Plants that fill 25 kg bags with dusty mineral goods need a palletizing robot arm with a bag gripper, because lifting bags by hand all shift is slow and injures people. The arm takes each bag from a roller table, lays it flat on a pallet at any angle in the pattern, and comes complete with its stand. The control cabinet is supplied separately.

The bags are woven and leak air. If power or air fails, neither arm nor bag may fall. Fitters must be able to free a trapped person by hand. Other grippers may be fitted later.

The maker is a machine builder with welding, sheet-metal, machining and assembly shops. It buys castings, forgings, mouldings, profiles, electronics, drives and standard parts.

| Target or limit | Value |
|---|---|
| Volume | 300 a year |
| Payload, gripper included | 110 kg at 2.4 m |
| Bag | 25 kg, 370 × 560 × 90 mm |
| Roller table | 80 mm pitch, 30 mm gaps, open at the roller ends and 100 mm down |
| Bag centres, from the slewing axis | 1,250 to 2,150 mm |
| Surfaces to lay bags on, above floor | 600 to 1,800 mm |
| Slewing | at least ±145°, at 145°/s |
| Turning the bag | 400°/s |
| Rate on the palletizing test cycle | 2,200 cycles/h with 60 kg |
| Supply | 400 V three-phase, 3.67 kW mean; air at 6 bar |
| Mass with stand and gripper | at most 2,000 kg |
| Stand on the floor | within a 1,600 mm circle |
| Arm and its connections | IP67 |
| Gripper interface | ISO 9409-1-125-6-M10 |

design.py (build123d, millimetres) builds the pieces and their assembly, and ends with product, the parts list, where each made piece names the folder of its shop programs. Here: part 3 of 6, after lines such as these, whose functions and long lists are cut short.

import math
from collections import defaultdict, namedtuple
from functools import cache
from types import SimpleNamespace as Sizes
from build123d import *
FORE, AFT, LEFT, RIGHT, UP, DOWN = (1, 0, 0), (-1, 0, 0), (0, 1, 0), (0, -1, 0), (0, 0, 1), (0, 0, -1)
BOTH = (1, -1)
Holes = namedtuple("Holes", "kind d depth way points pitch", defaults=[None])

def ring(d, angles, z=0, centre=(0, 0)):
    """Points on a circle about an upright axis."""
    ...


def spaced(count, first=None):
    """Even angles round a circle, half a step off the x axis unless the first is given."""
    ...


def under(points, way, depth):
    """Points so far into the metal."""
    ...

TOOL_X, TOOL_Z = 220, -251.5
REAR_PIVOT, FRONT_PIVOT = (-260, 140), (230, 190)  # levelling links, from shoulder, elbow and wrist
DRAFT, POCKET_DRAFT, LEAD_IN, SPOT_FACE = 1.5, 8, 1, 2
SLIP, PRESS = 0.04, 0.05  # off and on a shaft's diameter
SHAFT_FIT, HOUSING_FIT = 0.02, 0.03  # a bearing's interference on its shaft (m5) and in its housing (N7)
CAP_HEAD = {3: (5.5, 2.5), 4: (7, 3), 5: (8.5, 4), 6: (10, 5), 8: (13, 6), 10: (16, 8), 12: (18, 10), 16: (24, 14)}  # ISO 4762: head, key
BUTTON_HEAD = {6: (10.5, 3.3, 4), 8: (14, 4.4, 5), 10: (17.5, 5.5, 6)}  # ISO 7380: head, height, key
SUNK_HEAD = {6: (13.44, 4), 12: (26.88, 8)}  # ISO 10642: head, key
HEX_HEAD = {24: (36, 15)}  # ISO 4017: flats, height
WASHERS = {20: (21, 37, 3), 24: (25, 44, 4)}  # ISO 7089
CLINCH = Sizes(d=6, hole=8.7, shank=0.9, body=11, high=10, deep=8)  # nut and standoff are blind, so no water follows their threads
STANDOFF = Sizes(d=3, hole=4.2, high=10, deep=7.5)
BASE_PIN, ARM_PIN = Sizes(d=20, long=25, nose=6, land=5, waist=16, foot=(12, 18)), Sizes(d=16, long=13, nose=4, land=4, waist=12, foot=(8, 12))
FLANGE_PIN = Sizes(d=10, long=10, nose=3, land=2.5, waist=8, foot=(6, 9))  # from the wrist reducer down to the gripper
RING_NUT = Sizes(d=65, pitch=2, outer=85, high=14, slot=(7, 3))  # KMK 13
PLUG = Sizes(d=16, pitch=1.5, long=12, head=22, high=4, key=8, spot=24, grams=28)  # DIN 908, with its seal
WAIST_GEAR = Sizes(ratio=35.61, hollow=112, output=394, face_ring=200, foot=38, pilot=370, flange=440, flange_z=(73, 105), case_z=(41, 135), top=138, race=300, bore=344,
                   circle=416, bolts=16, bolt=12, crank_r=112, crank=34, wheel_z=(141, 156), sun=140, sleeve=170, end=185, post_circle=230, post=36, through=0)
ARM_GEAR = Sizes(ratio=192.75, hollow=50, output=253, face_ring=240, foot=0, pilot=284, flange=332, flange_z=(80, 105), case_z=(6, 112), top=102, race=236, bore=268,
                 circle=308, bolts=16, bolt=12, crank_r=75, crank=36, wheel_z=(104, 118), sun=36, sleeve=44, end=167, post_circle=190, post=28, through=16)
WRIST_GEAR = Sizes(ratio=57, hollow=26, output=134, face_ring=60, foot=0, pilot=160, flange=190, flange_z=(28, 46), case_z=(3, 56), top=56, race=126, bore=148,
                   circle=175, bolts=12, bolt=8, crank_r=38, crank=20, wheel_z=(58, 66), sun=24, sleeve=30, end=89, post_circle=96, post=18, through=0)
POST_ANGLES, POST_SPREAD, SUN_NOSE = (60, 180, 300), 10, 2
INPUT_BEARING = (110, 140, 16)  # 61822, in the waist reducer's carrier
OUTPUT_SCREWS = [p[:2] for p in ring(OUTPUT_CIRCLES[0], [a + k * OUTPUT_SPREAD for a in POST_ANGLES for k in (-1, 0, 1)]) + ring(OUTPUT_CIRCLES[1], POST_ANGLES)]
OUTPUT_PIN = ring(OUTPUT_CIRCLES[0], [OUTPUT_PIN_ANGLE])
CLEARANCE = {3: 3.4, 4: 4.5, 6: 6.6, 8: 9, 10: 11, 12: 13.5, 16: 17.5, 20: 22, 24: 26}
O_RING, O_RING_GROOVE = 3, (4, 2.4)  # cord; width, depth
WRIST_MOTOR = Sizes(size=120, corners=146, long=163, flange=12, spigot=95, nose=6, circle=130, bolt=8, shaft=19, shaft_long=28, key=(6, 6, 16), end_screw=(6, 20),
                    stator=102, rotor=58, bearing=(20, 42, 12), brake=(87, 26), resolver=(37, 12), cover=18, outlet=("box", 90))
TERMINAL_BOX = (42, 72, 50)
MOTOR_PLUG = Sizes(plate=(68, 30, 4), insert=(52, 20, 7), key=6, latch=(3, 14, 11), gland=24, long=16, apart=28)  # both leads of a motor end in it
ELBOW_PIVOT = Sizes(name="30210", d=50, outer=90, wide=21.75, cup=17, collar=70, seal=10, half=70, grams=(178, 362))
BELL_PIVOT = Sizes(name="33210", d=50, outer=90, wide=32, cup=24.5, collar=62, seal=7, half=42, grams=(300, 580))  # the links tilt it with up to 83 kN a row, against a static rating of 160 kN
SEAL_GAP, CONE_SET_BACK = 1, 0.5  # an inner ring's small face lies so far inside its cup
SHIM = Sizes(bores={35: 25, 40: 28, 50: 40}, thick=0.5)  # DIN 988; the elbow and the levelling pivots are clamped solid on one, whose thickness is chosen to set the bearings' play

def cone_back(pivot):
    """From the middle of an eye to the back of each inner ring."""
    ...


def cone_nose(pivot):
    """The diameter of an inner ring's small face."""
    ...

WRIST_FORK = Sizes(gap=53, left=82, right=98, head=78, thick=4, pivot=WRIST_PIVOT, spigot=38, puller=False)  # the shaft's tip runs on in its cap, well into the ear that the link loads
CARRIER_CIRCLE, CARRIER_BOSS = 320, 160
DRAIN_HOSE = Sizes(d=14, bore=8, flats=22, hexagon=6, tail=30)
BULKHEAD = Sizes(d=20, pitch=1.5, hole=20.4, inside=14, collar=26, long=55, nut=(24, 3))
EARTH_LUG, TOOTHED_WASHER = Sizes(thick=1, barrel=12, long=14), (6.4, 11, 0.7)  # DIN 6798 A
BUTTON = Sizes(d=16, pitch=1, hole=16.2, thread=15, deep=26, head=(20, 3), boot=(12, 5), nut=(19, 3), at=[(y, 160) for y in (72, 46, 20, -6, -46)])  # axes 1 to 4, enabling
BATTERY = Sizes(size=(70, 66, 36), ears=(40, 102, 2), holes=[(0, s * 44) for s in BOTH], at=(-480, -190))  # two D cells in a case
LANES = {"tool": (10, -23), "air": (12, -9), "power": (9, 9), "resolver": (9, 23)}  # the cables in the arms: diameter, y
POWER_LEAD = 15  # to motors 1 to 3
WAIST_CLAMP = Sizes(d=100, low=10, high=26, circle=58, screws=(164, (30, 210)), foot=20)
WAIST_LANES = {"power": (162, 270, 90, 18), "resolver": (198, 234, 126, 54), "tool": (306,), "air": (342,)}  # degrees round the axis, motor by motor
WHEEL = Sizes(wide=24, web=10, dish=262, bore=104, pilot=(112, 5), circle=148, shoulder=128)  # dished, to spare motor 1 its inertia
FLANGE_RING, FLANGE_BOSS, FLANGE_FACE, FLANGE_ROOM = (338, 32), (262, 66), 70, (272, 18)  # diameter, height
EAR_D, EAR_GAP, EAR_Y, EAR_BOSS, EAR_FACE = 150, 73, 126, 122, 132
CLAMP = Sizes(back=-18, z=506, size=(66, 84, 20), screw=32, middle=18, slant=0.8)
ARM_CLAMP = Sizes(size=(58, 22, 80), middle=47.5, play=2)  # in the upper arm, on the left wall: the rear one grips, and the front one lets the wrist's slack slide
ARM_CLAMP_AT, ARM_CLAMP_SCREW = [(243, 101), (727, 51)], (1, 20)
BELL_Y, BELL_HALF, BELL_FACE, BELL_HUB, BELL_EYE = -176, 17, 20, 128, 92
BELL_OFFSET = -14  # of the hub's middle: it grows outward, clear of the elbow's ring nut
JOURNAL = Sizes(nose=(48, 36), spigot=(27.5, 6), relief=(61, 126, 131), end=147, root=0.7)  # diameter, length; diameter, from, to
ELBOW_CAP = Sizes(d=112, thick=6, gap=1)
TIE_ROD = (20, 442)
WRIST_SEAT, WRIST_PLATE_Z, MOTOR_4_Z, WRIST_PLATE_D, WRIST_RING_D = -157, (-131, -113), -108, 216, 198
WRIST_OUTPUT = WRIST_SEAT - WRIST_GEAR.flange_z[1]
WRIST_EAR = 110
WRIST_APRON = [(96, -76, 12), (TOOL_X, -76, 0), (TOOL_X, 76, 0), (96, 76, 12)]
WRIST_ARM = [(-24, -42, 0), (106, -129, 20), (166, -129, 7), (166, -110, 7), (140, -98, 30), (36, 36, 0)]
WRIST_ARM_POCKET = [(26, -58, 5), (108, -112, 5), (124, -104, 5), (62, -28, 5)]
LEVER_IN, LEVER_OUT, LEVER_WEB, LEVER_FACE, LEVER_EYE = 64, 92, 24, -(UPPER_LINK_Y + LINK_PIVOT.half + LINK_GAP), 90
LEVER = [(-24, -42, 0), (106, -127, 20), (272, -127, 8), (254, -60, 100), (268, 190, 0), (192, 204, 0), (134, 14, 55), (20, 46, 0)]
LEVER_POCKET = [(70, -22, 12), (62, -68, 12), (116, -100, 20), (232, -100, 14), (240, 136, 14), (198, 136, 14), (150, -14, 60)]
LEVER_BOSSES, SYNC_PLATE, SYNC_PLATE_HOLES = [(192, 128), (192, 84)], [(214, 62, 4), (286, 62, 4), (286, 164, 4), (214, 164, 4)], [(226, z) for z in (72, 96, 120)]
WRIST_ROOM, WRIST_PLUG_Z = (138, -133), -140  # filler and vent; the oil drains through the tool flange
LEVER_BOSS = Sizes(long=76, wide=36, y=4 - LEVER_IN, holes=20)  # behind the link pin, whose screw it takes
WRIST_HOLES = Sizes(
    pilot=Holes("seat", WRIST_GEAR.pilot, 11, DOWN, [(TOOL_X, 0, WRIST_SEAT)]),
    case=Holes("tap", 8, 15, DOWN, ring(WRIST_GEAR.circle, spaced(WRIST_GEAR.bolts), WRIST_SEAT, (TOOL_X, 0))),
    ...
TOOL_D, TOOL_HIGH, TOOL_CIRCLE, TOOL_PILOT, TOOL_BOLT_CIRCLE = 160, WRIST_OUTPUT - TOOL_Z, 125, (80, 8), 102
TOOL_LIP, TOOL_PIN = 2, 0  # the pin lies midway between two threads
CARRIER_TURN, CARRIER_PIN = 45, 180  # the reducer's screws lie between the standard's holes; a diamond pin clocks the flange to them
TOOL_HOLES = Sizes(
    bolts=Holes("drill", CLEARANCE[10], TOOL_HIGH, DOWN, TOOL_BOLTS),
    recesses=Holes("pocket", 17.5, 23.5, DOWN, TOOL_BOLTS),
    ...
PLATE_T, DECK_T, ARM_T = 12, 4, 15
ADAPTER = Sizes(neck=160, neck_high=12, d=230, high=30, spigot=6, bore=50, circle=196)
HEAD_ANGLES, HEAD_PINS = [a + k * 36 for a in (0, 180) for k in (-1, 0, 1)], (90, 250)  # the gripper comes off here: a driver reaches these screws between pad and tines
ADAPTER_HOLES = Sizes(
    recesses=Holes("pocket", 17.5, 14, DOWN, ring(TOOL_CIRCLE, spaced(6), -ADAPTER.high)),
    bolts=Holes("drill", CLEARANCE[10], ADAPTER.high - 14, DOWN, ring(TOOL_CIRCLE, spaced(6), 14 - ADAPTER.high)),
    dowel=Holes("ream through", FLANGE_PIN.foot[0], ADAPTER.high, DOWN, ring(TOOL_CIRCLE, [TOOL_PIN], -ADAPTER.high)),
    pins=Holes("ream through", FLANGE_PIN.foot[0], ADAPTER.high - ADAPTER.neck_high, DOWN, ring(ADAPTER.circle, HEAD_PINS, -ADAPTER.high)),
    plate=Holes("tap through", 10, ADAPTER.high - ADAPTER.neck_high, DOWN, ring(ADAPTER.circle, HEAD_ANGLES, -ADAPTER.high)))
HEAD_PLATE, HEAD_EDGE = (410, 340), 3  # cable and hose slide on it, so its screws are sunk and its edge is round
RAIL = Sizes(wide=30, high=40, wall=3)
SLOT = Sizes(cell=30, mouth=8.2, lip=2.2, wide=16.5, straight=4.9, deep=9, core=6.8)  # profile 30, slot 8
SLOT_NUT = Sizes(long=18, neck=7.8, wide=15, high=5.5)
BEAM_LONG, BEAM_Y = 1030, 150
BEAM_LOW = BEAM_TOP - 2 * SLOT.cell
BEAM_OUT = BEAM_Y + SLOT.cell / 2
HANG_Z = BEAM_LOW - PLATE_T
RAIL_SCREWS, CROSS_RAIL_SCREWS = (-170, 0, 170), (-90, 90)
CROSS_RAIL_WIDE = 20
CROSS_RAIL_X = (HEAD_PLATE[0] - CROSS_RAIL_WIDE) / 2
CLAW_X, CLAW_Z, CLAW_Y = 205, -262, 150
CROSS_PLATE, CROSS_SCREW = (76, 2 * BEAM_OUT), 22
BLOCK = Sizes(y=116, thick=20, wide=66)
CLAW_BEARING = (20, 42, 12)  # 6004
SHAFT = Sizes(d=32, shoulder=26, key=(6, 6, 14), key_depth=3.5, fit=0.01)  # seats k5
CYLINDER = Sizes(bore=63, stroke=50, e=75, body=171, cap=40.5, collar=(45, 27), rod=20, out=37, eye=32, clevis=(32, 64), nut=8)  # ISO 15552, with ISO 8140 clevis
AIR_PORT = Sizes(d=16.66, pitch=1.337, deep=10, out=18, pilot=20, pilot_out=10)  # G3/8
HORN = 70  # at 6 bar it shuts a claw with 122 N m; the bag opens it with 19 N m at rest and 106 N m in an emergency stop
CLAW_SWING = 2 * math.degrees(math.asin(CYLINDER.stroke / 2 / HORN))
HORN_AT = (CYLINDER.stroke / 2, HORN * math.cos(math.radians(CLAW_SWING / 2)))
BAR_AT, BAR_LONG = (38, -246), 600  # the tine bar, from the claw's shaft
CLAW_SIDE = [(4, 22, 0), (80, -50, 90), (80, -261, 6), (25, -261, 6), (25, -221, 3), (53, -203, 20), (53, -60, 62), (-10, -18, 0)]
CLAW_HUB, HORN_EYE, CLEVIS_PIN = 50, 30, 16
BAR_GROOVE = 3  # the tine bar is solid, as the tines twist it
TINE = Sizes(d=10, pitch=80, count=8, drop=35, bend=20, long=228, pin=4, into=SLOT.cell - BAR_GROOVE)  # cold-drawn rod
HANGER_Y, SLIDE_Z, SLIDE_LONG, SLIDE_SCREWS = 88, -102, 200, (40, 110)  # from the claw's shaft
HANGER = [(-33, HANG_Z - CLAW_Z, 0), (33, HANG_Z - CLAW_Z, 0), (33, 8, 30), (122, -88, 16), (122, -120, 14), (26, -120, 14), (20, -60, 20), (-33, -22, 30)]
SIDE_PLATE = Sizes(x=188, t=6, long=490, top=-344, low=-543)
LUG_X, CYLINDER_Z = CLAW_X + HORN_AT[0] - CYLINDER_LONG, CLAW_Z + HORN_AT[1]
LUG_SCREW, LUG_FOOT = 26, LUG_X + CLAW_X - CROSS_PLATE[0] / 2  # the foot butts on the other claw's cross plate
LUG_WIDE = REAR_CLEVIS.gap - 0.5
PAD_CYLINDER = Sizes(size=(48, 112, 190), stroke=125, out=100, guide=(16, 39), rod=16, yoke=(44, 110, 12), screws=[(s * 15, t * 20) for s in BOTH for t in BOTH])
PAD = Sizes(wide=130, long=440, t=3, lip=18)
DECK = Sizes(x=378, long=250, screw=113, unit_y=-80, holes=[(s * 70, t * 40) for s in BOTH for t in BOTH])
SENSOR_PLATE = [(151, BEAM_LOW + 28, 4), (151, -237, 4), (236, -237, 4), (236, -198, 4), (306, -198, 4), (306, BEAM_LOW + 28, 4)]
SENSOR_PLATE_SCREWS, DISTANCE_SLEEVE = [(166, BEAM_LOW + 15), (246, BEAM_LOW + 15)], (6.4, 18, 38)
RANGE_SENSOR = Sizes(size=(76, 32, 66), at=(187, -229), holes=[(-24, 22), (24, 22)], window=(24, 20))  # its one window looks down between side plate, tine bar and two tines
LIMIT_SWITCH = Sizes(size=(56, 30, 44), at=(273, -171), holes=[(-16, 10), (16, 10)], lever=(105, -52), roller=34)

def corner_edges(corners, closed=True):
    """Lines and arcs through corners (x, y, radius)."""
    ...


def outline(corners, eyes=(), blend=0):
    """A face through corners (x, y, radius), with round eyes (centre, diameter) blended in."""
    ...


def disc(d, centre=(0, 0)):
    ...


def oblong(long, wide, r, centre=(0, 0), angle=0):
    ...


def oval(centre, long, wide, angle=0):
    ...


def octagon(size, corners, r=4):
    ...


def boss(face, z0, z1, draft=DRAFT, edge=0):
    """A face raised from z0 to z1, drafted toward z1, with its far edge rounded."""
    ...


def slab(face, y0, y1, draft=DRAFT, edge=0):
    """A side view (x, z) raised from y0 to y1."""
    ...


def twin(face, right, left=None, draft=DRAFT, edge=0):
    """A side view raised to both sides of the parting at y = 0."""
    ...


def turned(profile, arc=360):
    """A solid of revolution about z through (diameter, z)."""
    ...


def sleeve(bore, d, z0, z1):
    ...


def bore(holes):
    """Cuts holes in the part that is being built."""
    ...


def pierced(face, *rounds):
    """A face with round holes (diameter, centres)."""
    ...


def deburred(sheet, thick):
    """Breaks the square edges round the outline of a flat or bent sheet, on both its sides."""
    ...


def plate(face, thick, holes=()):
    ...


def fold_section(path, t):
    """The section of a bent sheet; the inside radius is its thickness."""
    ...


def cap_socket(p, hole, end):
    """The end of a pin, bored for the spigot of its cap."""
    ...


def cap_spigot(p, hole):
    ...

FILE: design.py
def journal_profile(stub):
    """A hollow elbow journal, threaded M65 x 2 for its ring nut. The left one carries the shim on a spigot; the right one runs on as the bell crank's stub."""
    p, j, hole, (relief, z0, z1) = ELBOW_PIVOT, JOURNAL, CLEARANCE[TIE_ROD[0]], JOURNAL.relief
    back, face, (nose, seat), (spigot, long) = cone_back(p), SHIM.thick / 2, j.nose, j.spigot
    body = [(nose - 2, face), (nose, face + 1), (nose, seat - 1), (p.d + SHAFT_FIT, seat), (p.d + SHAFT_FIT, back), (p.collar - 1, back), (p.collar, back + 1), (p.collar, EAR_GAP - 1),
            (p.collar + PRESS, EAR_GAP), (p.collar + PRESS, z0), (relief, z0), (relief, z1), (RING_NUT.d, z1), (RING_NUT.d, j.end - 1), (RING_NUT.d - 2, j.end)]
    if not stub:
        return [(hole, -long), (spigot - 1, -long), (spigot, 0.5 - long), (spigot, face), *body, (hole, j.end)]
    q, socket = BELL_PIVOT, spigot + 1
    shoulder, end = -BELL_Y - BELL_OFFSET - cone_back(q), -BELL_Y - BELL_OFFSET + cone_back(q) - SHIM.thick
    return [(hole, long + 1), (socket, long + 1), (socket, face), *body, (q.collar, j.end), (q.collar, shoulder - 1), (q.collar - 1, shoulder), (q.d + 2 * j.root, shoulder),
            (q.d + SHAFT_FIT, shoulder + j.root), (q.d + SHAFT_FIT, end - 1), (q.d - 2, end), *cap_socket(q, hole, end)]


def make_left_journal():
    return turned(journal_profile(False))


def make_right_journal():
    return turned(journal_profile(True))


ELBOW_CAP_TOP = BELL_PIVOT.half + ELBOW_CAP.gap + ELBOW_CAP.thick


def elbow_cap_profile():
    p, c, hole, top = BELL_PIVOT, ELBOW_CAP, CLEARANCE[TIE_ROD[0]], ELBOW_CAP_TOP
    return [*cap_spigot(p, hole), (p.collar - 1, cone_back(p)), (p.collar, cone_back(p) + 1), (p.collar, top - c.thick), (c.d, top - c.thick), (c.d, top - 2), (c.d - 4, top), (hole, top)]


def make_elbow_cap():
    return turned(elbow_cap_profile())


# ================================================================ wrist
@cache
def wrist_skin():
    axis, fork = (TOOL_X, 0), WRIST_FORK
    with BuildPart() as part:
        extrude(outline(WRIST_APRON, [(axis, WRIST_PLATE_D)], 20).moved(Pos(0, 0, WRIST_PLATE_Z[0])), WRIST_PLATE_Z[1] - WRIST_PLATE_Z[0])
        split(bisect_by=Plane.ZX.offset(-WRIST_RING_D / 2 - 1))  # so that it lies on its lever on the mill
        fillet(part.edges().filter_by(Plane.XY), 4)
        add(boss(disc(WRIST_RING_D, axis), WRIST_PLATE_Z[0], WRIST_SEAT))
        add(boss(octagon(WRIST_MOTOR.size - 4, WRIST_MOTOR.circle + 22).moved(Pos(*axis)), WRIST_PLATE_Z[1], MOTOR_4_Z, 0))
        add(slab(outline(WRIST_ARM, [((0, 0), WRIST_EAR)], 20), fork.gap, fork.left - 3, edge=5))
        add(slab(outline(LEVER, [((0, 0), WRIST_EAR), (FRONT_PIVOT, LEVER_EYE)], 20), -LEVER_IN, -LEVER_OUT, edge=6))
        add([slab(disc(90), fork.gap, fork.left), slab(disc(92), -fork.gap, -fork.right), slab(disc(LEVER_EYE - 16, FRONT_PIVOT), -LEVER_IN, -LEVER_FACE)])
        add([slab(disc(28, c), -LEVER_IN, 3 - LEVER_IN, 10) for c in LEVER_BOSSES])
        add(slab(oval(FRONT_PIVOT, LEVER_BOSS.long, LEVER_BOSS.wide), -LEVER_IN, LEVER_BOSS.y, 10, 2))
        add([slab(outline(LEVER_POCKET), -LEVER_OUT, -LEVER_IN - LEVER_WEB, POCKET_DRAFT, 2.5), slab(outline(WRIST_ARM_POCKET), fork.left - 3, fork.left - 12, POCKET_DRAFT, 3)], mode=Mode.SUBTRACT)
    return part.part


def wrist_room():
    return boss(disc(WRIST_ROOM[0] + 8, (TOOL_X, 0)), WRIST_SEAT - 10, WRIST_ROOM[1], 0, 2)


def make_wrist_housing():
    with BuildPart() as part:
        add(wrist_skin())
        add(wrist_room(), mode=Mode.SUBTRACT)
        bore(WRIST_HOLES)
    return part.part


def wrist_plate_blank():
    return pierced(outline(SYNC_PLATE), (CLEARANCE[6], SYNC_PLATE_HOLES))


def make_wrist_plate():
    return plate(wrist_plate_blank(), DECK_T)


def tool_flange_profile():
    (pilot, deep), top = TOOL_PILOT, TOOL_HIGH + TOOL_LIP
    return [(pilot + 2, 0), (TOOL_D - 2, 0), (TOOL_D, 1), (TOOL_D, top - 1), (TOOL_D - 2, top), (WRIST_GEAR.output + 1, top), (WRIST_GEAR.output, top - 0.5),
            (WRIST_GEAR.output, TOOL_HIGH), (0, TOOL_HIGH), (0, deep), (pilot, deep), (pilot, 1)]


def make_tool_flange():
    with BuildPart() as part:
        add(turned(tool_flange_profile()))
        bore(TOOL_HOLES)
    return part.part


# ================================================================ gripper
def adapter_profile():
    a, pilot = ADAPTER, TOOL_PILOT[0] - SLIP
    return [(a.bore, -a.high), (a.d - 2, -a.high), (a.d, 1 - a.high), (a.d, -a.neck_high - 2), (a.d - 4, -a.neck_high), (a.neck, -a.neck_high), (a.neck, -1), (a.neck - 2, 0),
            (pilot, 0), (pilot, a.spigot - 1), (pilot - 2, a.spigot), (a.bore, a.spigot)]

def make_adapter():
    with BuildPart() as part:
        add(turned(adapter_profile()))
        bore(ADAPTER_HOLES)
    return part.part


HEAD_SCREWS = [(x, s * BEAM_Y) for x in RAIL_SCREWS for s in BOTH]
HEAD_END_SCREWS = [(s * CROSS_RAIL_X, y) for y in CROSS_RAIL_SCREWS for s in BOTH]


def head_plate_blank():
    return pierced(oblong(*HEAD_PLATE, 6), (CLEARANCE[10], ADAPTER_HOLES.plate.points), (ADAPTER.bore, [(0, 0)]))


HEAD_PLATE_HOLES = [Holes("sunk", CLEARANCE[6], PLATE_T, UP, [(*c, PLATE_T) for c in HEAD_SCREWS + HEAD_END_SCREWS]),
                    Holes("ream through", FLANGE_PIN.d, PLATE_T, UP, ring(ADAPTER.circle, HEAD_PINS, PLATE_T))]


def make_head_plate():
    with BuildPart() as part:
        extrude(head_plate_blank(), PLATE_T)
        fillet(part.faces().sort_by(Axis.Z)[-1].outer_wire().edges(), HEAD_EDGE)
        bore(HEAD_PLATE_HOLES)
    return part.part


LONG_RAIL = Sizes(long=HEAD_PLATE[0], holes=Holes("drill", CLEARANCE[6], RAIL.high, UP, [(x, 0, RAIL.high / 2) for x in RAIL_SCREWS]))
CROSS_RAIL = Sizes(long=2 * BEAM_Y - RAIL.wide - 1, holes=Holes("tap", 6, 16, UP, [(x, 0, RAIL.high / 2) for x in CROSS_RAIL_SCREWS]))


def make_long_rail():
    with BuildPart() as part:
        with BuildSketch(Plane.YZ):
            Rectangle(RAIL.wide, RAIL.high)
            Rectangle(RAIL.wide - 2 * RAIL.wall, RAIL.high - 2 * RAIL.wall, mode=Mode.SUBTRACT)
        extrude(amount=LONG_RAIL.long / 2, both=True)
        bore(LONG_RAIL.holes)
    return part.part


def make_cross_rail():
    with BuildPart() as part:
        Box(CROSS_RAIL.long, CROSS_RAIL_WIDE, RAIL.high)
        bore(CROSS_RAIL.holes)
    return part.part


def cell_centres(cells):
    return [(0, SLOT.cell * (k - (cells - 1) / 2)) for k in range(cells)]


def slot_section(cells):
    """A T-slot profile one cell wide and so many high."""
    s, face = SLOT, SLOT.cell / 2
    half = [(s.mouth / 2, face + 1), (s.mouth / 2, face - s.lip), (s.wide / 2, face - s.lip), (s.wide / 2, face - s.straight), (s.mouth / 2, face - s.deep)]
    groove, centres = outline([(x, y, 0) for x, y in half] + [(-x, y, 0) for x, y in half[::-1]]), cell_centres(cells)
    with BuildSketch() as sketch:
        RectangleRounded(s.cell, cells * s.cell, 2)
        places = [(c, a) for c in centres for a in (90, -90)] + [(centres[-1], 0), (centres[0], 180)]
        add([groove.moved(Pos(*c) * Rot(0, 0, a)) for c, a in places], mode=Mode.SUBTRACT)
        with Locations(*centres):
            Circle(s.core / 2, mode=Mode.SUBTRACT)
        if cells > 1:
            Rectangle(s.cell - 6, 8, mode=Mode.SUBTRACT)
    return sketch.face()


def profile_holes(cells, long, ends):
    """The core holes, tapped M8 at these ends."""
    return [Holes("tap through", 8, 22, (s, 0, 0), [(s * long / 2, *c) for c in cell_centres(cells)]) for s in ends]


BEAM, SLIDE_BAR = (2, BEAM_LONG, BOTH), (1, SLIDE_LONG, (-1,))  # cells, length, tapped ends


def profile_bar(cells, long, ends):
    with BuildPart() as part:
        with BuildSketch(Plane.YZ):
            add(slot_section(cells))
        extrude(amount=long / 2, both=True)
        bore(profile_holes(cells, long, ends))
    return part.part


def make_beam():
    return profile_bar(*BEAM)


def make_slide_bar():
    return profile_bar(*SLIDE_BAR)


BAR_CORE, TINE_X = SLOT.cell - 2 * BAR_GROOVE, [TINE.pitch * (k - (TINE.count - 1) / 2) for k in range(TINE.count)]
TINE_BAR_HOLES = Sizes(pins=Holes("drill", TINE.pin, BAR_CORE, RIGHT, [(x, -BAR_CORE / 2, 0) for x in TINE_X]),
                       arms=Holes("tap through", 8, BAR_CORE, RIGHT, [(s * CLAW_Y, -BAR_CORE / 2, 0) for s in BOTH]),
                       tines=Holes("ream through", TINE.d, SLOT.cell, DOWN, [(x, 0, -SLOT.cell / 2) for x in TINE_X]))


def tine_bar_section():
    with BuildSketch() as sketch:
        RectangleRounded(SLOT.cell, SLOT.cell, 2)
        with PolarLocations(SLOT.cell / 2, 3, angular_range=270):
            Rectangle(2 * BAR_GROOVE, SLOT.mouth, mode=Mode.SUBTRACT)
    return sketch.face()


def make_tine_bar():
    with BuildPart() as part:
        with BuildSketch(Plane.YZ):
            add(tine_bar_section())
        extrude(amount=BAR_LONG / 2, both=True)
        bore(TINE_BAR_HOLES)
    return part.part


END_SCREWS = [(s * BEAM_Y, z) for s in BOTH for _, z in cell_centres(2)]


def end_plate_blank():
    return pierced(oblong(2 * BEAM_OUT, 2 * SLOT.cell, 3), (CLEARANCE[8], END_SCREWS))


def make_end_plate():
    return deburred(plate(end_plate_blank(), DECK_T), DECK_T)


BEAM_SCREWS = [(s * CROSS_SCREW, t * BEAM_Y) for s in (1, 0, -1) for t in BOTH]
BRIDGE_SCREWS = [(x, y) for x, y in BEAM_SCREWS if x]
HANGING_SCREWS = [(s * CROSS_SCREW, t * y) for y in (BLOCK.y, HANGER_Y) for s in BOTH for t in BOTH]
CROSS_PLATE_HOLES = Holes("drill", CLEARANCE[6], PLATE_T, UP, [(*c, PLATE_T) for c in BEAM_SCREWS + HANGING_SCREWS])
PAD_BRIDGE_HOLES = Holes("drill", CLEARANCE[6], PLATE_T, UP, [(*c, PLATE_T) for c in BRIDGE_SCREWS + PAD_CYLINDER.screws])


def cross_plate_blank():
    return oblong(*CROSS_PLATE, 4)


def make_cross_plate():
    return deburred(plate(cross_plate_blank(), PLATE_T, CROSS_PLATE_HOLES), PLATE_T)


def make_pad_bridge():
    return deburred(plate(cross_plate_blank(), PLATE_T, PAD_BRIDGE_HOLES), PLATE_T)


def hanging_holes(thick):
    """Two threads in the milled top edge of a plate that hangs under a cross plate."""
    return Holes("tap", 6, 16, LEFT, [(s * CROSS_SCREW, HANG_Z - CLAW_Z, thick / 2) for s in BOTH])


def bearing_block_blank(stock=0):
    half, top = BLOCK.wide / 2, HANG_Z - CLAW_Z + stock
    return pierced(outline([(-half, top, 0), (-half, -half, half - 1), (half, -half, half - 1), (half, top, 0)]), (CLAW_BEARING[1] - 6, [(0, 0)]))


BLOCK_HOLES = [Holes("seat", CLAW_BEARING[1] - HOUSING_FIT, CLAW_BEARING[2], UP, [(0, 0, BLOCK.thick)]), hanging_holes(BLOCK.thick)]


def make_bearing_block():
    return plate(bearing_block_blank(), BLOCK.thick, BLOCK_HOLES)


def hanger_blank(stock=0):
    return pierced(outline([(x, y + stock, r) for x, y, r in HANGER[:2]] + HANGER[2:]), (SHAFT.d + 4, [(0, 0)]))


HANGER_HOLES = [Holes("drill", CLEARANCE[6], PLATE_T, UP, [(x, SLIDE_Z, PLATE_T) for x in SLIDE_SCREWS]), hanging_holes(PLATE_T)]


def make_hanger():
    return plate(hanger_blank(), PLATE_T, HANGER_HOLES)


SHAFT_SHOULDER, SHAFT_END = BLOCK.y - BLOCK.thick / 2, CLAW_Y + ARM_T / 2 - 0.5
SPACER_LONG = CLAW_Y - ARM_T / 2 - SHAFT_SHOULDER - CLAW_BEARING[2]
SHAFT_HOLES = [Holes("tap", 8, 20, (0, 0, s), [(0, 0, s * SHAFT_END)]) for s in BOTH]


def claw_shaft_profile():
    d, seat = CLAW_BEARING[0], SHAFT_SHOULDER + CLAW_BEARING[2]
    half = [(SHAFT.d, SHAFT_SHOULDER - 6), (SHAFT.shoulder, SHAFT_SHOULDER - 3), (SHAFT.shoulder, SHAFT_SHOULDER), (d + SHAFT.fit, SHAFT_SHOULDER), (d + SHAFT.fit, seat), (d - SLIP, seat + 1),
            (d - SLIP, SHAFT_END - 0.5), (d - 1, SHAFT_END), (0, SHAFT_END)]
    return [(x, -z) for x, z in half[::-1]] + half


def make_claw_shaft():
    wide, _, long = SHAFT.key
    with BuildPart() as part:
        add(turned(claw_shaft_profile()))
        bore(SHAFT_HOLES)
        with BuildSketch(Plane.YZ.offset(CLAW_BEARING[0] / 2 - SHAFT.key_depth)):
            add([oval((0, s * SHAFT_END), 2 * long + wide, wide, 90) for s in BOTH])  # DIN 6885, open at the end
        extrude(amount=wide, mode=Mode.SUBTRACT)
    return part.part


def spacer_profile():
    return [(CLAW_BEARING[0] + 0.5, 0), (SHAFT.shoulder, 0), (SHAFT.shoulder, SPACER_LONG), (CLAW_BEARING[0] + 0.5, SPACER_LONG)]


def make_spacer():
    return turned(spacer_profile())


CLAW_KEYWAY = CLAW_BEARING[0] / 2 + 2.8  # DIN 6885


def claw_arm_blank(horn):
    with BuildSketch() as sketch:
        add(outline(CLAW_SIDE, [((0, 0), CLAW_HUB)], 8))
        add(oblong(SLOT.cell, SLOT.cell, 0, BAR_AT), mode=Mode.SUBTRACT)
        if horn:
            add(oval((HORN_AT[0] / 2, HORN_AT[1] / 2), HORN + HORN_EYE, HORN_EYE, 90 - CLAW_SWING / 2))
    return sketch.face()


def claw_arm_holes(horn):
    pin = [Holes("ream through", CLEVIS_PIN, ARM_T, UP, [(*HORN_AT, ARM_T)])] if horn else []
    outside = CLAW_SIDE[2][0]
    return [Holes("ream through", CLAW_BEARING[0], ARM_T, UP, [(0, 0, ARM_T)]), *pin,
            Holes("drill", CLEARANCE[8], outside - BAR_AT[0] - SLOT.cell / 2, FORE, [(outside, BAR_AT[1], ARM_T / 2)])]


def claw_arm(horn):
    with BuildPart() as part:
        extrude(claw_arm_blank(horn), ARM_T)
        bore(claw_arm_holes(horn))
        extrude(oblong(CLAW_KEYWAY, SHAFT.key[0], 0, (CLAW_KEYWAY / 2, 0)), ARM_T, mode=Mode.SUBTRACT)
    return part.part


def make_claw_arm():
    return claw_arm(False)


def make_claw_drive_arm():
    return claw_arm(True)


TINE_HOLE = Holes("drill", TINE.pin, TINE.d, FORE, [(TINE.d / 2, 0, SLOT.cell / 2)])


def make_tine():
    """From inside the tine bar down, and in under the bag."""
    path = Wire(corner_edges([(0, TINE.into, 0), (0, -TINE.drop, TINE.bend), (-TINE.long, -TINE.drop, 0)], closed=False)).moved(Rot(90, 0, 0))
    with BuildPart() as part:
        with BuildSketch(Plane.XY.offset(TINE.into)):
            Circle(TINE.d / 2)
        sweep(path=path)
        bore(TINE_HOLE)
    return part.part


LUG_DROP = BEAM_LOW - CYLINDER_Z
LUG_HOLES = [Holes("ream through", CLEVIS_PIN, LUG_WIDE, UP, [(0, 0, LUG_WIDE)]), Holes("drill", CLEARANCE[6], PLATE_T, LEFT, [(s * LUG_SCREW, LUG_DROP, LUG_WIDE / 2) for s in BOTH])]


def cylinder_lug_blank():
    half = [(15, -15, 14), (16, LUG_DROP - PLATE_T, 4), (LUG_FOOT, LUG_DROP - PLATE_T, 0), (LUG_FOOT, LUG_DROP, 0)]
    return outline(half + [(-x, y, r) for x, y, r in half[::-1]])


def make_cylinder_lug():
    return plate(cylinder_lug_blank(), LUG_WIDE, LUG_HOLES)


SLIDE_Y = HANGER_Y - PLATE_T / 2 - SLOT.cell / 2


def side_plate_blank():
    p = SIDE_PLATE
    return pierced(oblong(p.long, p.top - p.low, 5, (0, (p.top + p.low) / 2)), (CLEARANCE[8], [(s * SLIDE_Y, CLAW_Z + SLIDE_Z) for s in BOTH]))


def make_side_plate():
    return deburred(plate(side_plate_blank(), SIDE_PLATE.t), SIDE_PLATE.t)


PAD_PATH = [(-PAD.wide / 2, PAD.lip), (-PAD.wide / 2, PAD.t / 2), (PAD.wide / 2, PAD.t / 2), (PAD.wide / 2, PAD.lip)]


def top_pad_sheet():
    with BuildPart() as part:
        add(slab(fold_section(PAD_PATH, PAD.t), PAD.long / 2, -PAD.long / 2, 0))
        bore(Holes("drill", CLEARANCE[6], PAD.t, DOWN, [(*c, 0) for c in PAD_CYLINDER.screws]))
    return part.part


def make_top_pad():
    return deburred(top_pad_sheet(), PAD.t)


DECK_SCREWS = [(s * DECK.screw, t * BEAM_Y) for s in BOTH for t in BOTH]


def deck_blank():
    return pierced(oblong(DECK.long, 2 * BEAM_OUT, 4), (CLEARANCE[6], DECK_SCREWS + [(x, y + DECK.unit_y) for x, y in DECK.holes]), (100, [(0, 65)]))


def make_deck():
    return deburred(plate(deck_blank(), DECK_T), DECK_T)


SENSOR_SCREWS = [(unit.at[0] + x, unit.at[1] + z, 0) for unit in (RANGE_SENSOR, LIMIT_SWITCH) for x, z in unit.holes]


def sensor_plate_blank():
    return pierced(outline(SENSOR_PLATE), (CLEARANCE[6], SENSOR_PLATE_SCREWS), (CLEARANCE[4], SENSOR_SCREWS))


def make_sensor_plate():
    return plate(sensor_plate_blank(), DECK_T)


# ================================================================ bought: cycloidal reducers; lobes, pins and teeth are left plain
def gear_stack(g):
    """Heights of the two main bearings and of the two discs between them, each from and to."""
    low, high = g.case_z[0] + 0.12 * (g.top - g.case_z[0]), min(g.top, g.case_z[1]) - 2
    step = (high - low) / 4
    return [(low + k * step, low + (k + 1) * step) for k in range(4)]


def gear_posts(g, more=0):
    long = g.post_circle * math.sin(math.radians(POST_SPREAD)) + g.post
    with BuildSketch() as sketch:
        add([oval(ring(g.post_circle * math.cos(math.radians(POST_SPREAD)), [a])[0][:2], long + more, g.post + more, a + 90) for a in POST_ANGLES])
        if g.through:
            add([disc(g.post + more, c) for c in OUTPUT_SCREWS])
    return sketch.faces()


def gear_cranks(g):
    return ring(2 * g.crank_r, spaced(3, 0))


def gear_groove(g):
    return g.flange_z[1] + O_RING_GROOVE[0] / 2 + 1.5


CARRIER_HOLES = {WAIST_GEAR.ratio: [Holes("tap through", 16, 32, DOWN, ring(CARRIER_CIRCLE, spaced(12)))],
                 ARM_GEAR.ratio: [Holes("drill", CLEARANCE[ARM_GEAR.through], ARM_GEAR.top, DOWN, [(*c, 0) for c in OUTPUT_SCREWS]),
                                  Holes("seat", ARM_PIN.d, ARM_PIN.long + 2, DOWN, OUTPUT_PIN)],
                 WRIST_GEAR.ratio: [Holes("tap through", 10, 18, DOWN, ring(TOOL_BOLT_CIRCLE, spaced(6))), Holes("drill", FLANGE_PIN.d, 12, DOWN, ring(TOOL_BOLT_CIRCLE, [CARRIER_PIN]))]}
INPUT_SEAT = WAIST_GEAR.top - INPUT_BEARING[2] - 2
SUN_HOLES = Holes("tap through", 8, 12, UP, ring(WHEEL.circle, spaced(6), WAIST_GEAR.end))


def make_gear_case(g):
    (z0, z1), (f0, f1), stack, (wide, deep), groove = g.case_z, g.flange_z, gear_stack(g), O_RING_GROOVE, gear_groove(g)
    with BuildPart() as part:
        add([sleeve(g.bore, g.pilot - SLIP, z0, z1), sleeve(g.bore, g.flange, f0, f1), sleeve((g.bore + g.race) / 2 + 1, g.pilot - SLIP, stack[1][0], stack[2][1])])
        if g.foot:
            add(turned([(g.bore, z0), (g.output, z0), (g.flange - 8, z0 + 12), (g.flange - 4, f0), (g.bore, f0)]))
            extrude([oval(p[:2], 60, 30, a) for a in spaced(g.bolts) for p in ring(g.circle + 30, [a])], f0, mode=Mode.SUBTRACT)
        add(sleeve(g.pilot - 2 * deep, g.pilot + 2, groove - wide / 2, groove + wide / 2), mode=Mode.SUBTRACT)
        bore(Holes("drill", CLEARANCE[g.bolt], f1 - f0, UP, ring(g.circle, spaced(g.bolts), f1)))
    return part.part


def make_gear_carrier(g):
    stack, (wide, deep) = gear_stack(g), O_RING_GROOVE
    with BuildPart() as part:
        add([sleeve(g.hollow, g.output - SLIP, 0, g.foot or stack[0][0] - 0.5), sleeve(g.hollow, g.race, 0, stack[0][1]), sleeve(g.hollow, g.race, stack[3][0], g.top)])
        extrude(gear_posts(g), g.top)
        add(sleeve(g.face_ring + O_RING - wide, g.face_ring + O_RING + wide, 0, deep), mode=Mode.SUBTRACT)  # its O-ring shuts the oil in at the output face
        if g.foot:
            add([sleeve(0, INPUT_BEARING[1], INPUT_SEAT, g.top), sleeve(0, INPUT_BEARING[1] - 10, INPUT_SEAT - 2, g.top)], mode=Mode.SUBTRACT)
        bore([Holes("drill", g.crank, g.top - stack[0][0], UP, [(x, y, g.top) for x, y, _ in gear_cranks(g)]), CARRIER_HOLES[g.ratio]])
    return part.part


def make_gear_disc(g):
    z0, z1 = gear_stack(g)[1]
    with BuildPart() as part:
        extrude(pierced(disc((g.bore + g.race) / 2), (g.hollow + 4, [(0, 0)]), (g.crank + 6, gear_cranks(g))), z1 - z0 - 0.4)
        extrude(gear_posts(g, 5), z1 - z0, mode=Mode.SUBTRACT)
    return part.part


def make_gear_crankshaft(g):
    stack, (w0, w1), wheel = gear_stack(g), g.wheel_z, 2 * g.crank_r - g.sun - 1
    z0, z1 = stack[1][0] + 0.2, stack[2][1] - 0.2
    return turned([(0, stack[0][0]), (g.crank, stack[0][0]), (g.crank, z0), (g.crank + 6, z0), (g.crank + 6, z1), (g.crank, z1), (g.crank, w0), (wheel, w0), (wheel, w1), (0, w1)])


def make_gear_bearing(g):
    z0, z1 = gear_stack(g)[0]
    ball = min(z1 - z0 - 1, (g.bore - g.race) / 2 - 2)
    with BuildPart() as part:
        add(sleeve(g.race + 1.3 * ball, g.bore, 0, z1 - z0))
        add(sleeve(g.race + SLIP, g.bore, (z1 - z0 - ball) / 2, (z1 - z0 + ball) / 2))
    return part.part


def make_gear_seal(g):
    return make_lip_seal(g.race if g.foot else g.output, g.bore, gear_stack(g)[0][0] - g.case_z[0] - 1)


def make_gear_input(g, motor):
    w0, w1 = g.wheel_z
    with BuildPart() as part:
        if g.foot:  # hollow, with a seat for its bearing and a spigot for the centre wheel
            (d, _, wide), (pilot, deep) = INPUT_BEARING, WHEEL.pilot
            add([sleeve(WHEEL.bore, *step) for step in ((d, INPUT_SEAT, g.end), (d + 8, INPUT_SEAT + wide, g.end), (g.sun, w0, g.end), (g.sleeve, g.end - SUN_HOLES.depth, g.end),
                                                        (pilot - SLIP, g.end, g.end + deep - 1))])
            bore(SUN_HOLES)
        else:
            tip, hole = motor_face(g) - motor.shaft_long - 1, CLEARANCE[motor.end_screw[0]]
            add(turned([(hole, w0 - SUN_NOSE), (g.sun, w0 - SUN_NOSE), (g.sun, w1 + 1), (g.sleeve, w1 + 1), (g.sleeve, g.end), (motor.shaft, g.end), (motor.shaft, tip), (hole, tip)]))
            add(boss(oblong(motor.key[1] + 1, motor.key[0], 0, (motor.shaft / 2, 0)), tip + 3, g.end, 0), mode=Mode.SUBTRACT)
    return part.part


def motor_face(g):
    """From a coaxial reducer's output face to its motor's flange."""
    return g.flange_z[1] + FLANGE_FACE if g is ARM_GEAR else MOTOR_4_Z - WRIST_OUTPUT


# ================================================================ bought: AC servo motors with brake and resolver
def motor_stack(m):
    """Where the stator, the rear bearing, the brake and the resolver begin."""
    resolver = m.long - m.cover - 2
    brake = resolver - m.brake[1]
    return Sizes(stator=m.flange + 6, rear=brake - m.bearing[2], brake=brake, resolver=resolver)


def motor_section(m):
    with BuildSketch() as sketch:
        add(octagon(m.size, m.corners, 6))
    return sketch.face()


def motor_socket(m):
    """Where the plug sits: z points out of the case, and x from the resolver's lead to the power lead."""
    (kind, angle), (deep, _, high), end = m.outlet, TERMINAL_BOX, m.long - m.cover
    x, z, way = (m.size / 2 + deep / 2, end - high, DOWN) if kind == "box" else (m.size / 2, end - 16, FORE)
    return Rot(0, 0, angle) * Plane((x, 0, z), x_dir=LEFT, z_dir=way).location


def plug_insert():
    """The contact block, keyed by a cut corner."""
    (long, wide, deep), key = MOTOR_PLUG.insert, MOTOR_PLUG.key
    x, y = long / 2, wide / 2
    return boss(outline([(-x, -y, 2), (x, -y, 2), (x, y - key, 0), (x - key, y, 0), (-x, y, 2)]), 0, -deep, 0)


PLUG_MOUTHS = [(s * MOTOR_PLUG.apart / 2, 0, MOTOR_PLUG.long) for s in BOTH]


def make_motor_plug():
    plug = MOTOR_PLUG
    with BuildPart() as part:
        add([block(plug.plate), plug_insert()])
        add([boss(disc(plug.gland, p[:2]), 0, plug.long, 0, 2) for p in PLUG_MOUTHS])
        add([block(plug.latch, 0, 1, (s * (plug.plate[0] / 2 - plug.latch[0]), 0)) for s in BOTH])
        bore(Holes("pocket", plug.gland - 8, 2, UP, PLUG_MOUTHS))
    return part.part


def bolt_flutes(m, z0, z1):
    return [boss(disc(CAP_HEAD[m.bolt][0] + 5, p[:2]), z0, z1, 0) for p in ring(m.circle, spaced(4))]


def make_motor_case(m):
    stack, (_, outer, wide), end = motor_stack(m), m.bearing, m.long - m.cover
    with BuildPart() as part:
        extrude(motor_section(m), end)
        extrude(octagon(m.size, m.circle + 2.6 * m.bolt), m.flange)
        add(boss(disc(m.spigot - SLIP), 0, -m.nose, 0))
        add(sleeve(m.spigot - 2 * O_RING_GROOVE[1], m.spigot + 2, -1 - O_RING_GROOVE[0], -1), mode=Mode.SUBTRACT)
        if m.outlet[0] == "box":
            deep, across, high = TERMINAL_BOX
            add(boss(oblong(deep + 8, across, 5, (m.size / 2 + deep / 2 - 4, 0)), end - high, end, 0, 3).rotate(Axis.Z, m.outlet[1]))
        add(plug_insert().moved(motor_socket(m)), mode=Mode.SUBTRACT)
        add(bolt_flutes(m, m.flange, end), mode=Mode.SUBTRACT)
        add(turned([(0, -m.nose), (m.bearing[0] + 1, -m.nose), (m.bearing[0] + 1, -1), (outer - 6, -1), (outer - 6, 0), (outer, 0), (outer, wide + 2), (m.stator, wide + 2),
                    (m.stator, stack.rear), (outer, stack.rear), (outer, stack.brake), (m.stator, stack.brake), (m.stator, end), (0, end)]), mode=Mode.SUBTRACT)
        bore(Holes("drill", CLEARANCE[m.bolt], m.flange, UP, ring(m.circle, spaced(4), m.flange)))
    return part.part


def make_motor_cover(m):
    with BuildPart() as part:
        add(boss(motor_section(m), 0, m.cover, edge=4))
        add([boss(disc(m.stator), 0, m.cover - 4, 0), *bolt_flutes(m, 0, m.cover)], mode=Mode.SUBTRACT)
    return part.part


def make_motor_stator(m):
    stack, bore_d = motor_stack(m), m.rotor + 2
    z0, z1, head = stack.stator, stack.rear - 3, m.size / 12
    return turned([(bore_d + 6, z0), (m.stator - 12, z0), (m.stator - 12, z0 + head), (m.stator, z0 + head), (m.stator, z1 - head), (m.stator - 12, z1 - head), (m.stator - 12, z1),
                   (bore_d + 6, z1), (bore_d + 6, z1 - head), (bore_d, z1 - head), (bore_d, z0 + head), (bore_d + 6, z0 + head)])


def make_motor_rotor(m):
    stack, (d, _, wide), (key_wide, key_high, key_long) = motor_stack(m), m.bearing, m.key
    z0, z1, end = stack.stator + m.size / 12, stack.rear - 3 - m.size / 12, stack.resolver + m.resolver[1]
    with BuildPart() as part:
        add(turned([(0, -m.shaft_long), (m.shaft - 2, -m.shaft_long), (m.shaft, 1 - m.shaft_long), (m.shaft, -m.nose - (m.size > 150)), (d, -m.nose - (m.size > 150)), (d, wide), (d + 6, wide), (d + 6, z0), (m.rotor, z0),
                    (m.rotor, z1), (d + 6, z1), (d + 6, stack.rear), (d, stack.rear), (d, stack.resolver), (m.resolver[0] / 2, stack.resolver), (m.resolver[0] / 2, end), (0, end)]))
        with BuildSketch(Plane.YZ):
            add(oval((0, 4 + key_long / 2 - m.shaft_long), key_long, key_wide, 90))
        extrude(amount=m.shaft / 2 + key_high / 2 - 0.5)
        bore(motor_shaft_hole(m))
    return part.part


def motor_shaft_hole(m):
    return Holes("tap through", m.end_screw[0], 3 * m.end_screw[0], DOWN, [(0, 0, -m.shaft_long)])


BRAKE_DISC = (5, 6)  # from the brake's foot; thickness


def make_motor_brake(m):
    (d, long), hole, (z, thick) = m.brake, m.bearing[0] + 2, BRAKE_DISC
    return turned([(m.bearing[1] - 6, 0), (d, 0), (d, long), (hole, long), (hole, z + thick + 0.2), (d - 14, z + thick + 0.2), (d - 14, z - 0.2), (m.bearing[1] - 6, z - 0.2)])


def make_motor_brake_disc(m):
    return sleeve(m.bearing[0], m.brake[0] - 18, BRAKE_DISC[0], sum(BRAKE_DISC))


def make_motor_resolver(m):
    return sleeve(m.resolver[0] / 2 + 1, m.resolver[0], 0.5, m.resolver[1]) + sleeve(m.bearing[0] + 2, m.resolver[0] + 12, 0, 3)


# ================================================================ bought: bearings, seals and fasteners; balls, rollers and cages are part of a ring
def make_ball_bearing_ring(size, outer, floats=False):
    """Where the outer ring floats in its seat, the balls that hold it are one band on the inner ring"""
    (d, big, wide), play = size, 0.1 * outer
    seat, land, balls = big if outer else d, d + (big - d) * 0.32 + play, d + (big - d) * 0.6 + play
    low, high = wide / 4 - play / 2, 3 * wide / 4 + play / 2
    return turned([(seat, 0), (land, 0), *[(land, low), (balls, low), (balls, high), (land, high)] * floats, (land, wide), (seat, wide)])


def raceway(p, z):
    return p.outer - 3.5 - 2 * (p.cup - z) * math.tan(math.radians(15))


def make_taper_cup(p):
    return turned([(raceway(p, 0), 0), (p.outer - 1.5, 0), (p.outer, 0.75), (p.outer, p.cup), (raceway(p, p.cup), p.cup)])


def make_taper_cone(p):
    """The inner ring, with its rollers as one band."""
    nose, rib = cone_nose(p), cone_nose(p) + 3
    return turned([(p.d, CONE_SET_BACK), (nose, CONE_SET_BACK), (nose, 2.5), (raceway(p, 1.5) - 0.08, 1.5), (raceway(p, p.cup) - 0.08, p.cup), (rib, p.cup + 1.5), (rib, p.wide), (p.d + 1.5, p.wide), (p.d, p.wide - 0.75)])


def make_lip_seal(shaft, outer, wide):
    return turned([(shaft + 3, 0), (outer, 0), (outer, wide), (outer - 3, wide), (outer - 3, 0.3 * wide), (shaft + 5, 0.3 * wide), (shaft + 5, 0.95 * wide), (shaft + 3, 0.95 * wide), (shaft, 0.7 * wide)])


def make_o_ring(bore_d):
    with BuildPart() as part:
        Torus((bore_d + O_RING) / 2, O_RING / 2)
    return part.part


def hexagon(flats):
    return outline([(x, y, 0) for x, y, _ in ring(flats / math.cos(math.radians(30)), spaced(6, 0))])


def make_screw(name):
    kind, size = name.split(" M")
    d, long = map(int, size.split("x"))
    shank = [(0, -long), (d - 1.2, -long), (d, 0.6 - long), (d, 0)]
    with BuildPart() as part:
        if kind == "ISO4017":
            add(turned([*shank, (0, 0)]))
            extrude(hexagon(HEX_HEAD[d][0]), HEX_HEAD[d][1])
        elif kind == "ISO10642":
            head, key = SUNK_HEAD[d]
            add(turned([*shank[:-1], (d, (d - head) / 2), (head, 0), (0, 0)]))
            add(boss(hexagon(key), 0, -0.4 * d, 0), mode=Mode.SUBTRACT)
        else:
            head, high, key = BUTTON_HEAD[d] if kind == "ISO7380" else (CAP_HEAD[d][0], d, CAP_HEAD[d][1])
            crown = [(head, 0.15 * high), (0.9 * head, 0.4 * high), (0.6 * head, high)] if kind == "ISO7380" else [(head, 0.9 * high), (head - 0.2 * d, high)]
            add(turned([*shank, (head, 0), *crown, (0, high)]))
            add(boss(hexagon(key), high, 0.45 * high, 0), mode=Mode.SUBTRACT)
    return part.part


def make_nut(d, flats, high, insert=None):
    with BuildPart() as part:
        extrude(pierced(hexagon(flats), (d, [(0, 0)])), high)
        if insert:
            add(turned([(d, high), (0.94 * flats, high), (0.8 * flats, insert), (d, insert)]))
    return part.part


def make_washer(d):
    bore_d, outer, thick = WASHERS[d]
    return sleeve(bore_d, outer, 0, thick)


def make_ring_nut():
    with BuildPart() as part:
        add(sleeve(RING_NUT.d, RING_NUT.outer, 0, RING_NUT.high))
        with PolarLocations(RING_NUT.outer / 2, 4):
            Box(2 * RING_NUT.slot[1], RING_NUT.slot[0], 3 * RING_NUT.high, mode=Mode.SUBTRACT)
    return part.part


def make_locating_pin(pin, diamond):
    """Its shoulder lies on z = 0, and a diamond's lands face along y."""
    d, foot, sunk = pin.d - SLIP, pin.foot[0] + SHAFT_FIT, pin.foot[1]
    with BuildPart() as part:
        add(turned([(0, -sunk), (foot - 1, -sunk), (foot, 1 - sunk), (foot, 0), (d, 0), (d, pin.long - pin.nose), (pin.d - pin.nose / 2, pin.long), (0, pin.long)]))
        if diamond:
            half = [(pin.land / 2, pin.d / 2, 0), (pin.d, pin.d / 2, 0)]
            flats = outline([(pin.waist / 2, 0, 0), *half, *[(x, -y, r) for x, y, r in half[::-1]]])
            extrude([flats, flats.rotate(Axis.Z, 180)], pin.long, mode=Mode.SUBTRACT)
    return part.part


def make_clinch_nut():
    c = CLINCH
    return turned([(c.d, -c.shank), (c.hole, -c.shank), (c.hole, 0), (c.body, 0), (c.body, c.high), (0, c.high), (0, c.deep), (c.d, c.deep)])


def make_standoff():
    s = STANDOFF
    return turned([(0, 0), (s.hole, 0), (s.hole, s.high), (s.d, s.high), (s.d, s.high - s.deep), (0, s.high - s.deep)])


def make_oil_plug(plug):
    with BuildPart() as part:
        add(turned([(0, -plug.long), (plug.d, -plug.long), (plug.d, 0), (plug.head, 0), (plug.head, plug.high), (0, plug.high)]))
        add(boss(hexagon(plug.key), plug.high, -3, 0), mode=Mode.SUBTRACT)
    return part.part


def make_hose_nipple():
    h = DRAIN_HOSE
    with BuildPart() as part:
        add([sleeve(h.bore, PLUG.d, -PLUG.long, 0), sleeve(h.bore, h.d + 3, 0, h.tail)])
        extrude(pierced(hexagon(h.flats), (h.bore, [(0, 0)])), h.hexagon)
    return part.part


def make_drain_valve():
    h = DRAIN_HOSE
    with BuildPart() as part:
        add([sleeve(h.bore, PLUG.d, -PLUG.long, 0), sleeve(h.bore, h.d, -h.tail, 0), boss(disc(PLUG.d + 2), 0, 2 * h.hexagon, 0, 1)])
        extrude(hexagon(h.flats), h.hexagon)
    return part.part


def make_wrist_oil_plug():
    with BuildPart() as part:
        add(turned([(0, -8), (6.8, -8), (8, -7.4), (8, 0), (0, 0)]))
        add(boss(hexagon(4), 0, -3, 0), mode=Mode.SUBTRACT)
    return part.part


def make_buffer(b):
    return turned([(0, -b.long), (b.stud, -b.long), (b.stud, 0), (b.d, 0), (b.d, b.high - 3), (b.d - 6, b.high), (0, b.high)])


def make_slot_nut(d):
    """Its origin lies in the profile's face."""
    n, top = SLOT_NUT, -SLOT.lip
    half = [(n.neck / 2, -0.6, 0), (n.neck / 2, top, 0), (n.wide / 2, top, 0), (n.wide / 2, top - 2.8, 0), (n.wide / 2 - 2.4, top - n.high, 0)]
    with BuildPart() as part:
        with BuildSketch(Plane.YZ):
            add(outline(half + [(-y, z, r) for y, z, r in half[::-1]]))
        extrude(amount=n.long / 2, both=True)
        bore(slot_nut_hole(d))
    return part.part


def slot_nut_hole(d):
    return Holes("tap through", d, SLOT.lip + SLOT_NUT.high - 0.6, UP, [(0, 0, -0.6)])


def make_key():
    wide, high, long = SHAFT.key
    return plate(oblong(long, wide, 0), high)


def make_spring_pin():
    with BuildPart() as part:
        add(sleeve(0.6 * TINE.pin, TINE.pin, -BAR_CORE, 0))
        add(boss(oblong(TINE.pin, 0.5, 0, (TINE.pin / 2, 0)), 0, -BAR_CORE, 0), mode=Mode.SUBTRACT)
    return part.part


# ================================================================ bought: electrics and pneumatics
def block(size, z=0, r=3, centre=(0, 0)):
    return boss(oblong(size[0], size[1], r, centre), z, z + size[2], 0)


def make_han_socket(han):
    with BuildPart() as part:
        add([block(han.flange), block(han.body), block((han.cut[0] - 1, han.cut[1] - 4, 14), -14)])
        bore(Holes("drill", CLEARANCE[4], han.flange[2], DOWN, [(s * han.holes[0] / 2, t * han.holes[1] / 2, 0) for s in BOTH for t in BOTH]))
        add(block((han.cut[0] - 1, han.cut[1] - 4, 16), han.body[2] - 16), mode=Mode.SUBTRACT)
    return part.part


def han_mouth(han):
    return han.body[2] + han.hood + han.gland[1]


def make_han_plug(han):
    wide, long, z = han.body
    with BuildPart() as part:
        add([boss(oblong(wide, long, 8), z, z + han.hood, 2, 4), block((han.cut[0] - 1, han.cut[1] - 4, 15), z - 15)])
        add(boss(hexagon(han.gland[0]), z + han.hood - 4, han_mouth(han), 0))
        add([block((4, 18, 34), z - 18, 1, (s * (wide / 2 + 2), t * 30)) for s in BOTH for t in BOTH])  # locking levers
        add([block((wide + 4, 6, 6), z + 8, 1, (0, t * 30)) for t in BOTH])
        bore(Holes("drill", han.cable + 1, han.gland[1], UP, [(0, 0, han_mouth(han))]))
    return part.part


def make_bulkhead():
    b = BULKHEAD
    return turned([(15, -b.inside), (b.d, -b.inside), (b.d, 0), (b.collar, 0), (b.collar, 4), (b.d + 2, 4), (b.d + 2, 10), (b.collar, 10), (b.collar, 32), (b.d, 38), (b.d, b.long), (15, b.long),
                   (15, b.long - 12), (0, b.long - 12), (0, 2 - b.inside), (15, 2 - b.inside)])


def make_cable_gland(g):
    # Body, seal and dome nut are drawn as one, open to the thickest cable
    with BuildPart() as part:
        add(turned([(g.bore, -g.thread), (g.d, -g.thread), (g.d, 0), (g.flats - 1, 0), (g.flats - 1, g.high - 5), (g.bore + 3, g.high), (g.bore, g.high)]))
        add([boss(pierced(hexagon(g.flats), (g.d, [(0, 0)])), z0, z1, 0) for z0, z1 in ((1, 6.5), (7.5, 17))])
    return part.part

def make_brake_button():
    # Its plunger moves inside the boot, and is not drawn
    b = BUTTON
    with BuildPart() as part:
        add([sleeve(0, b.d - 2, -b.deep, 0), sleeve(0, b.d, -b.thread, 0)])
        add([boss(disc(d), 0, high, 0, 1.5) for d, high in (b.head, b.boot)])
    return part.part


def make_earth_lug():
    with BuildPart() as part:
        extrude(pierced(oval((-EARTH_LUG.barrel / 2, 0), 2 * EARTH_LUG.barrel, EARTH_LUG.barrel), (CLEARANCE[6], [(0, 0)])), EARTH_LUG.thick)
        add(sleeve(4.2, 6.5, EARTH_LUG.thick, EARTH_LUG.long).moved(Pos(-EARTH_LUG.barrel, 0)))
    return part.part


def lane_x(y):
    return CLAMP.middle + CLAMP.slant * y


CLAMP_HOLES = Holes("tap through", 6, 14, AFT, [(CLAMP.back, s * CLAMP.screw, 0) for s in BOTH])


def make_harness_clamp():
    # Its two halves close round the cables; it is drawn as one block
    long, _, thick = CLAMP.size
    with BuildPart() as part:
        add(block(CLAMP.size, -thick / 2, centre=(CLAMP.back + long / 2, 0)))
        bore([CLAMP_HOLES, *[Holes("drill", d, thick, UP, [(lane_x(y), y, thick / 2)]) for d, y in LANES.values()]])
    return part.part


def lead_size(kind, number):
    return POWER_LEAD if kind == "power" and number < 3 else LANES[kind][0]


def make_waist_clamp():
    # Its two halves close round a slit rubber star; it is drawn as one block
    c = WAIST_CLAMP
    circle, angles = c.screws
    with BuildPart() as part:
        add([boss(face, c.low, c.high, 0) for face in (disc(c.d), oval((0, 0), circle + c.foot, c.foot, angles[0]))])
        add([boss(disc(c.foot, p[:2]), 0, c.low, 0) for p in ring(circle, angles)])
        bore([Holes("drill", CLEARANCE[6], c.high, UP, ring(circle, angles, c.high)),
              *[Holes("seat", lead_size(kind, k), c.high - c.low, UP, ring(c.circle, [a], c.high)) for kind, some in WAIST_LANES.items() for k, a in enumerate(some)]])
    return part.part


ARM_CLAMP_HOLES = Holes("tap through", 10, 18, UP, [(s * ARM_CLAMP_SCREW[1], s * ARM_CLAMP_SCREW[0], 0) for s in BOTH])


def make_arm_clamp(play):
    # Its two halves close round the cables, which run along y; it is drawn as one block
    _, thick, long = ARM_CLAMP.size
    with BuildPart() as part:
        add(block(ARM_CLAMP.size, -long))
        bore([ARM_CLAMP_HOLES, *[Holes("drill", d + play, thick, LEFT, [(0, thick / 2, y - ARM_CLAMP.middle)]) for d, y in LANES.values()]])
    return part.part


def make_battery():
    with BuildPart() as part:
        add([block(BATTERY.size), block(BATTERY.ears)])
        bore(Holes("drill", CLEARANCE[3], BATTERY.ears[2], DOWN, [(*c, 0) for c in BATTERY.holes]))
    return part.part


def clevis_fork(size, x0, x1, slot):
    """A fork along x round a pin at the origin, slotted from its open end x0 to slot."""
    side = CYLINDER.clevis[0]
    with BuildPart() as part:
        add(twin(oblong(abs(x1 - x0), side, 5, ((x0 + x1) / 2, 0)), size.wide / 2, draft=0))
        add(twin(oblong(abs(slot - x0), 2 * side, 0, ((x0 + slot) / 2, 0)), size.gap / 2, draft=0), mode=Mode.SUBTRACT)
        bore(Holes("drill", CLEVIS_PIN, size.wide, LEFT, [(0, size.wide / 2, 0)]))
    return part.part


CYLINDER_PORTS = [(CYLINDER.eye + x, CYLINDER.e / 2 + AIR_PORT.out, 0) for x in (CYLINDER.cap / 2, CYLINDER.body - CYLINDER.cap / 2)]  # shuts, opens
PILOT_PORTS = [(x + s * AIR_PORT.pilot, CYLINDER.e / 2 + AIR_PORT.pilot_out, 0) for s, (x, _, _) in zip(BOTH, CYLINDER_PORTS)]
CHECK_PORT = Holes("tap through", AIR_PORT.d, AIR_PORT.deep, LEFT, under(CYLINDER_PORTS[:1], LEFT, AIR_PORT.out), AIR_PORT.pitch)
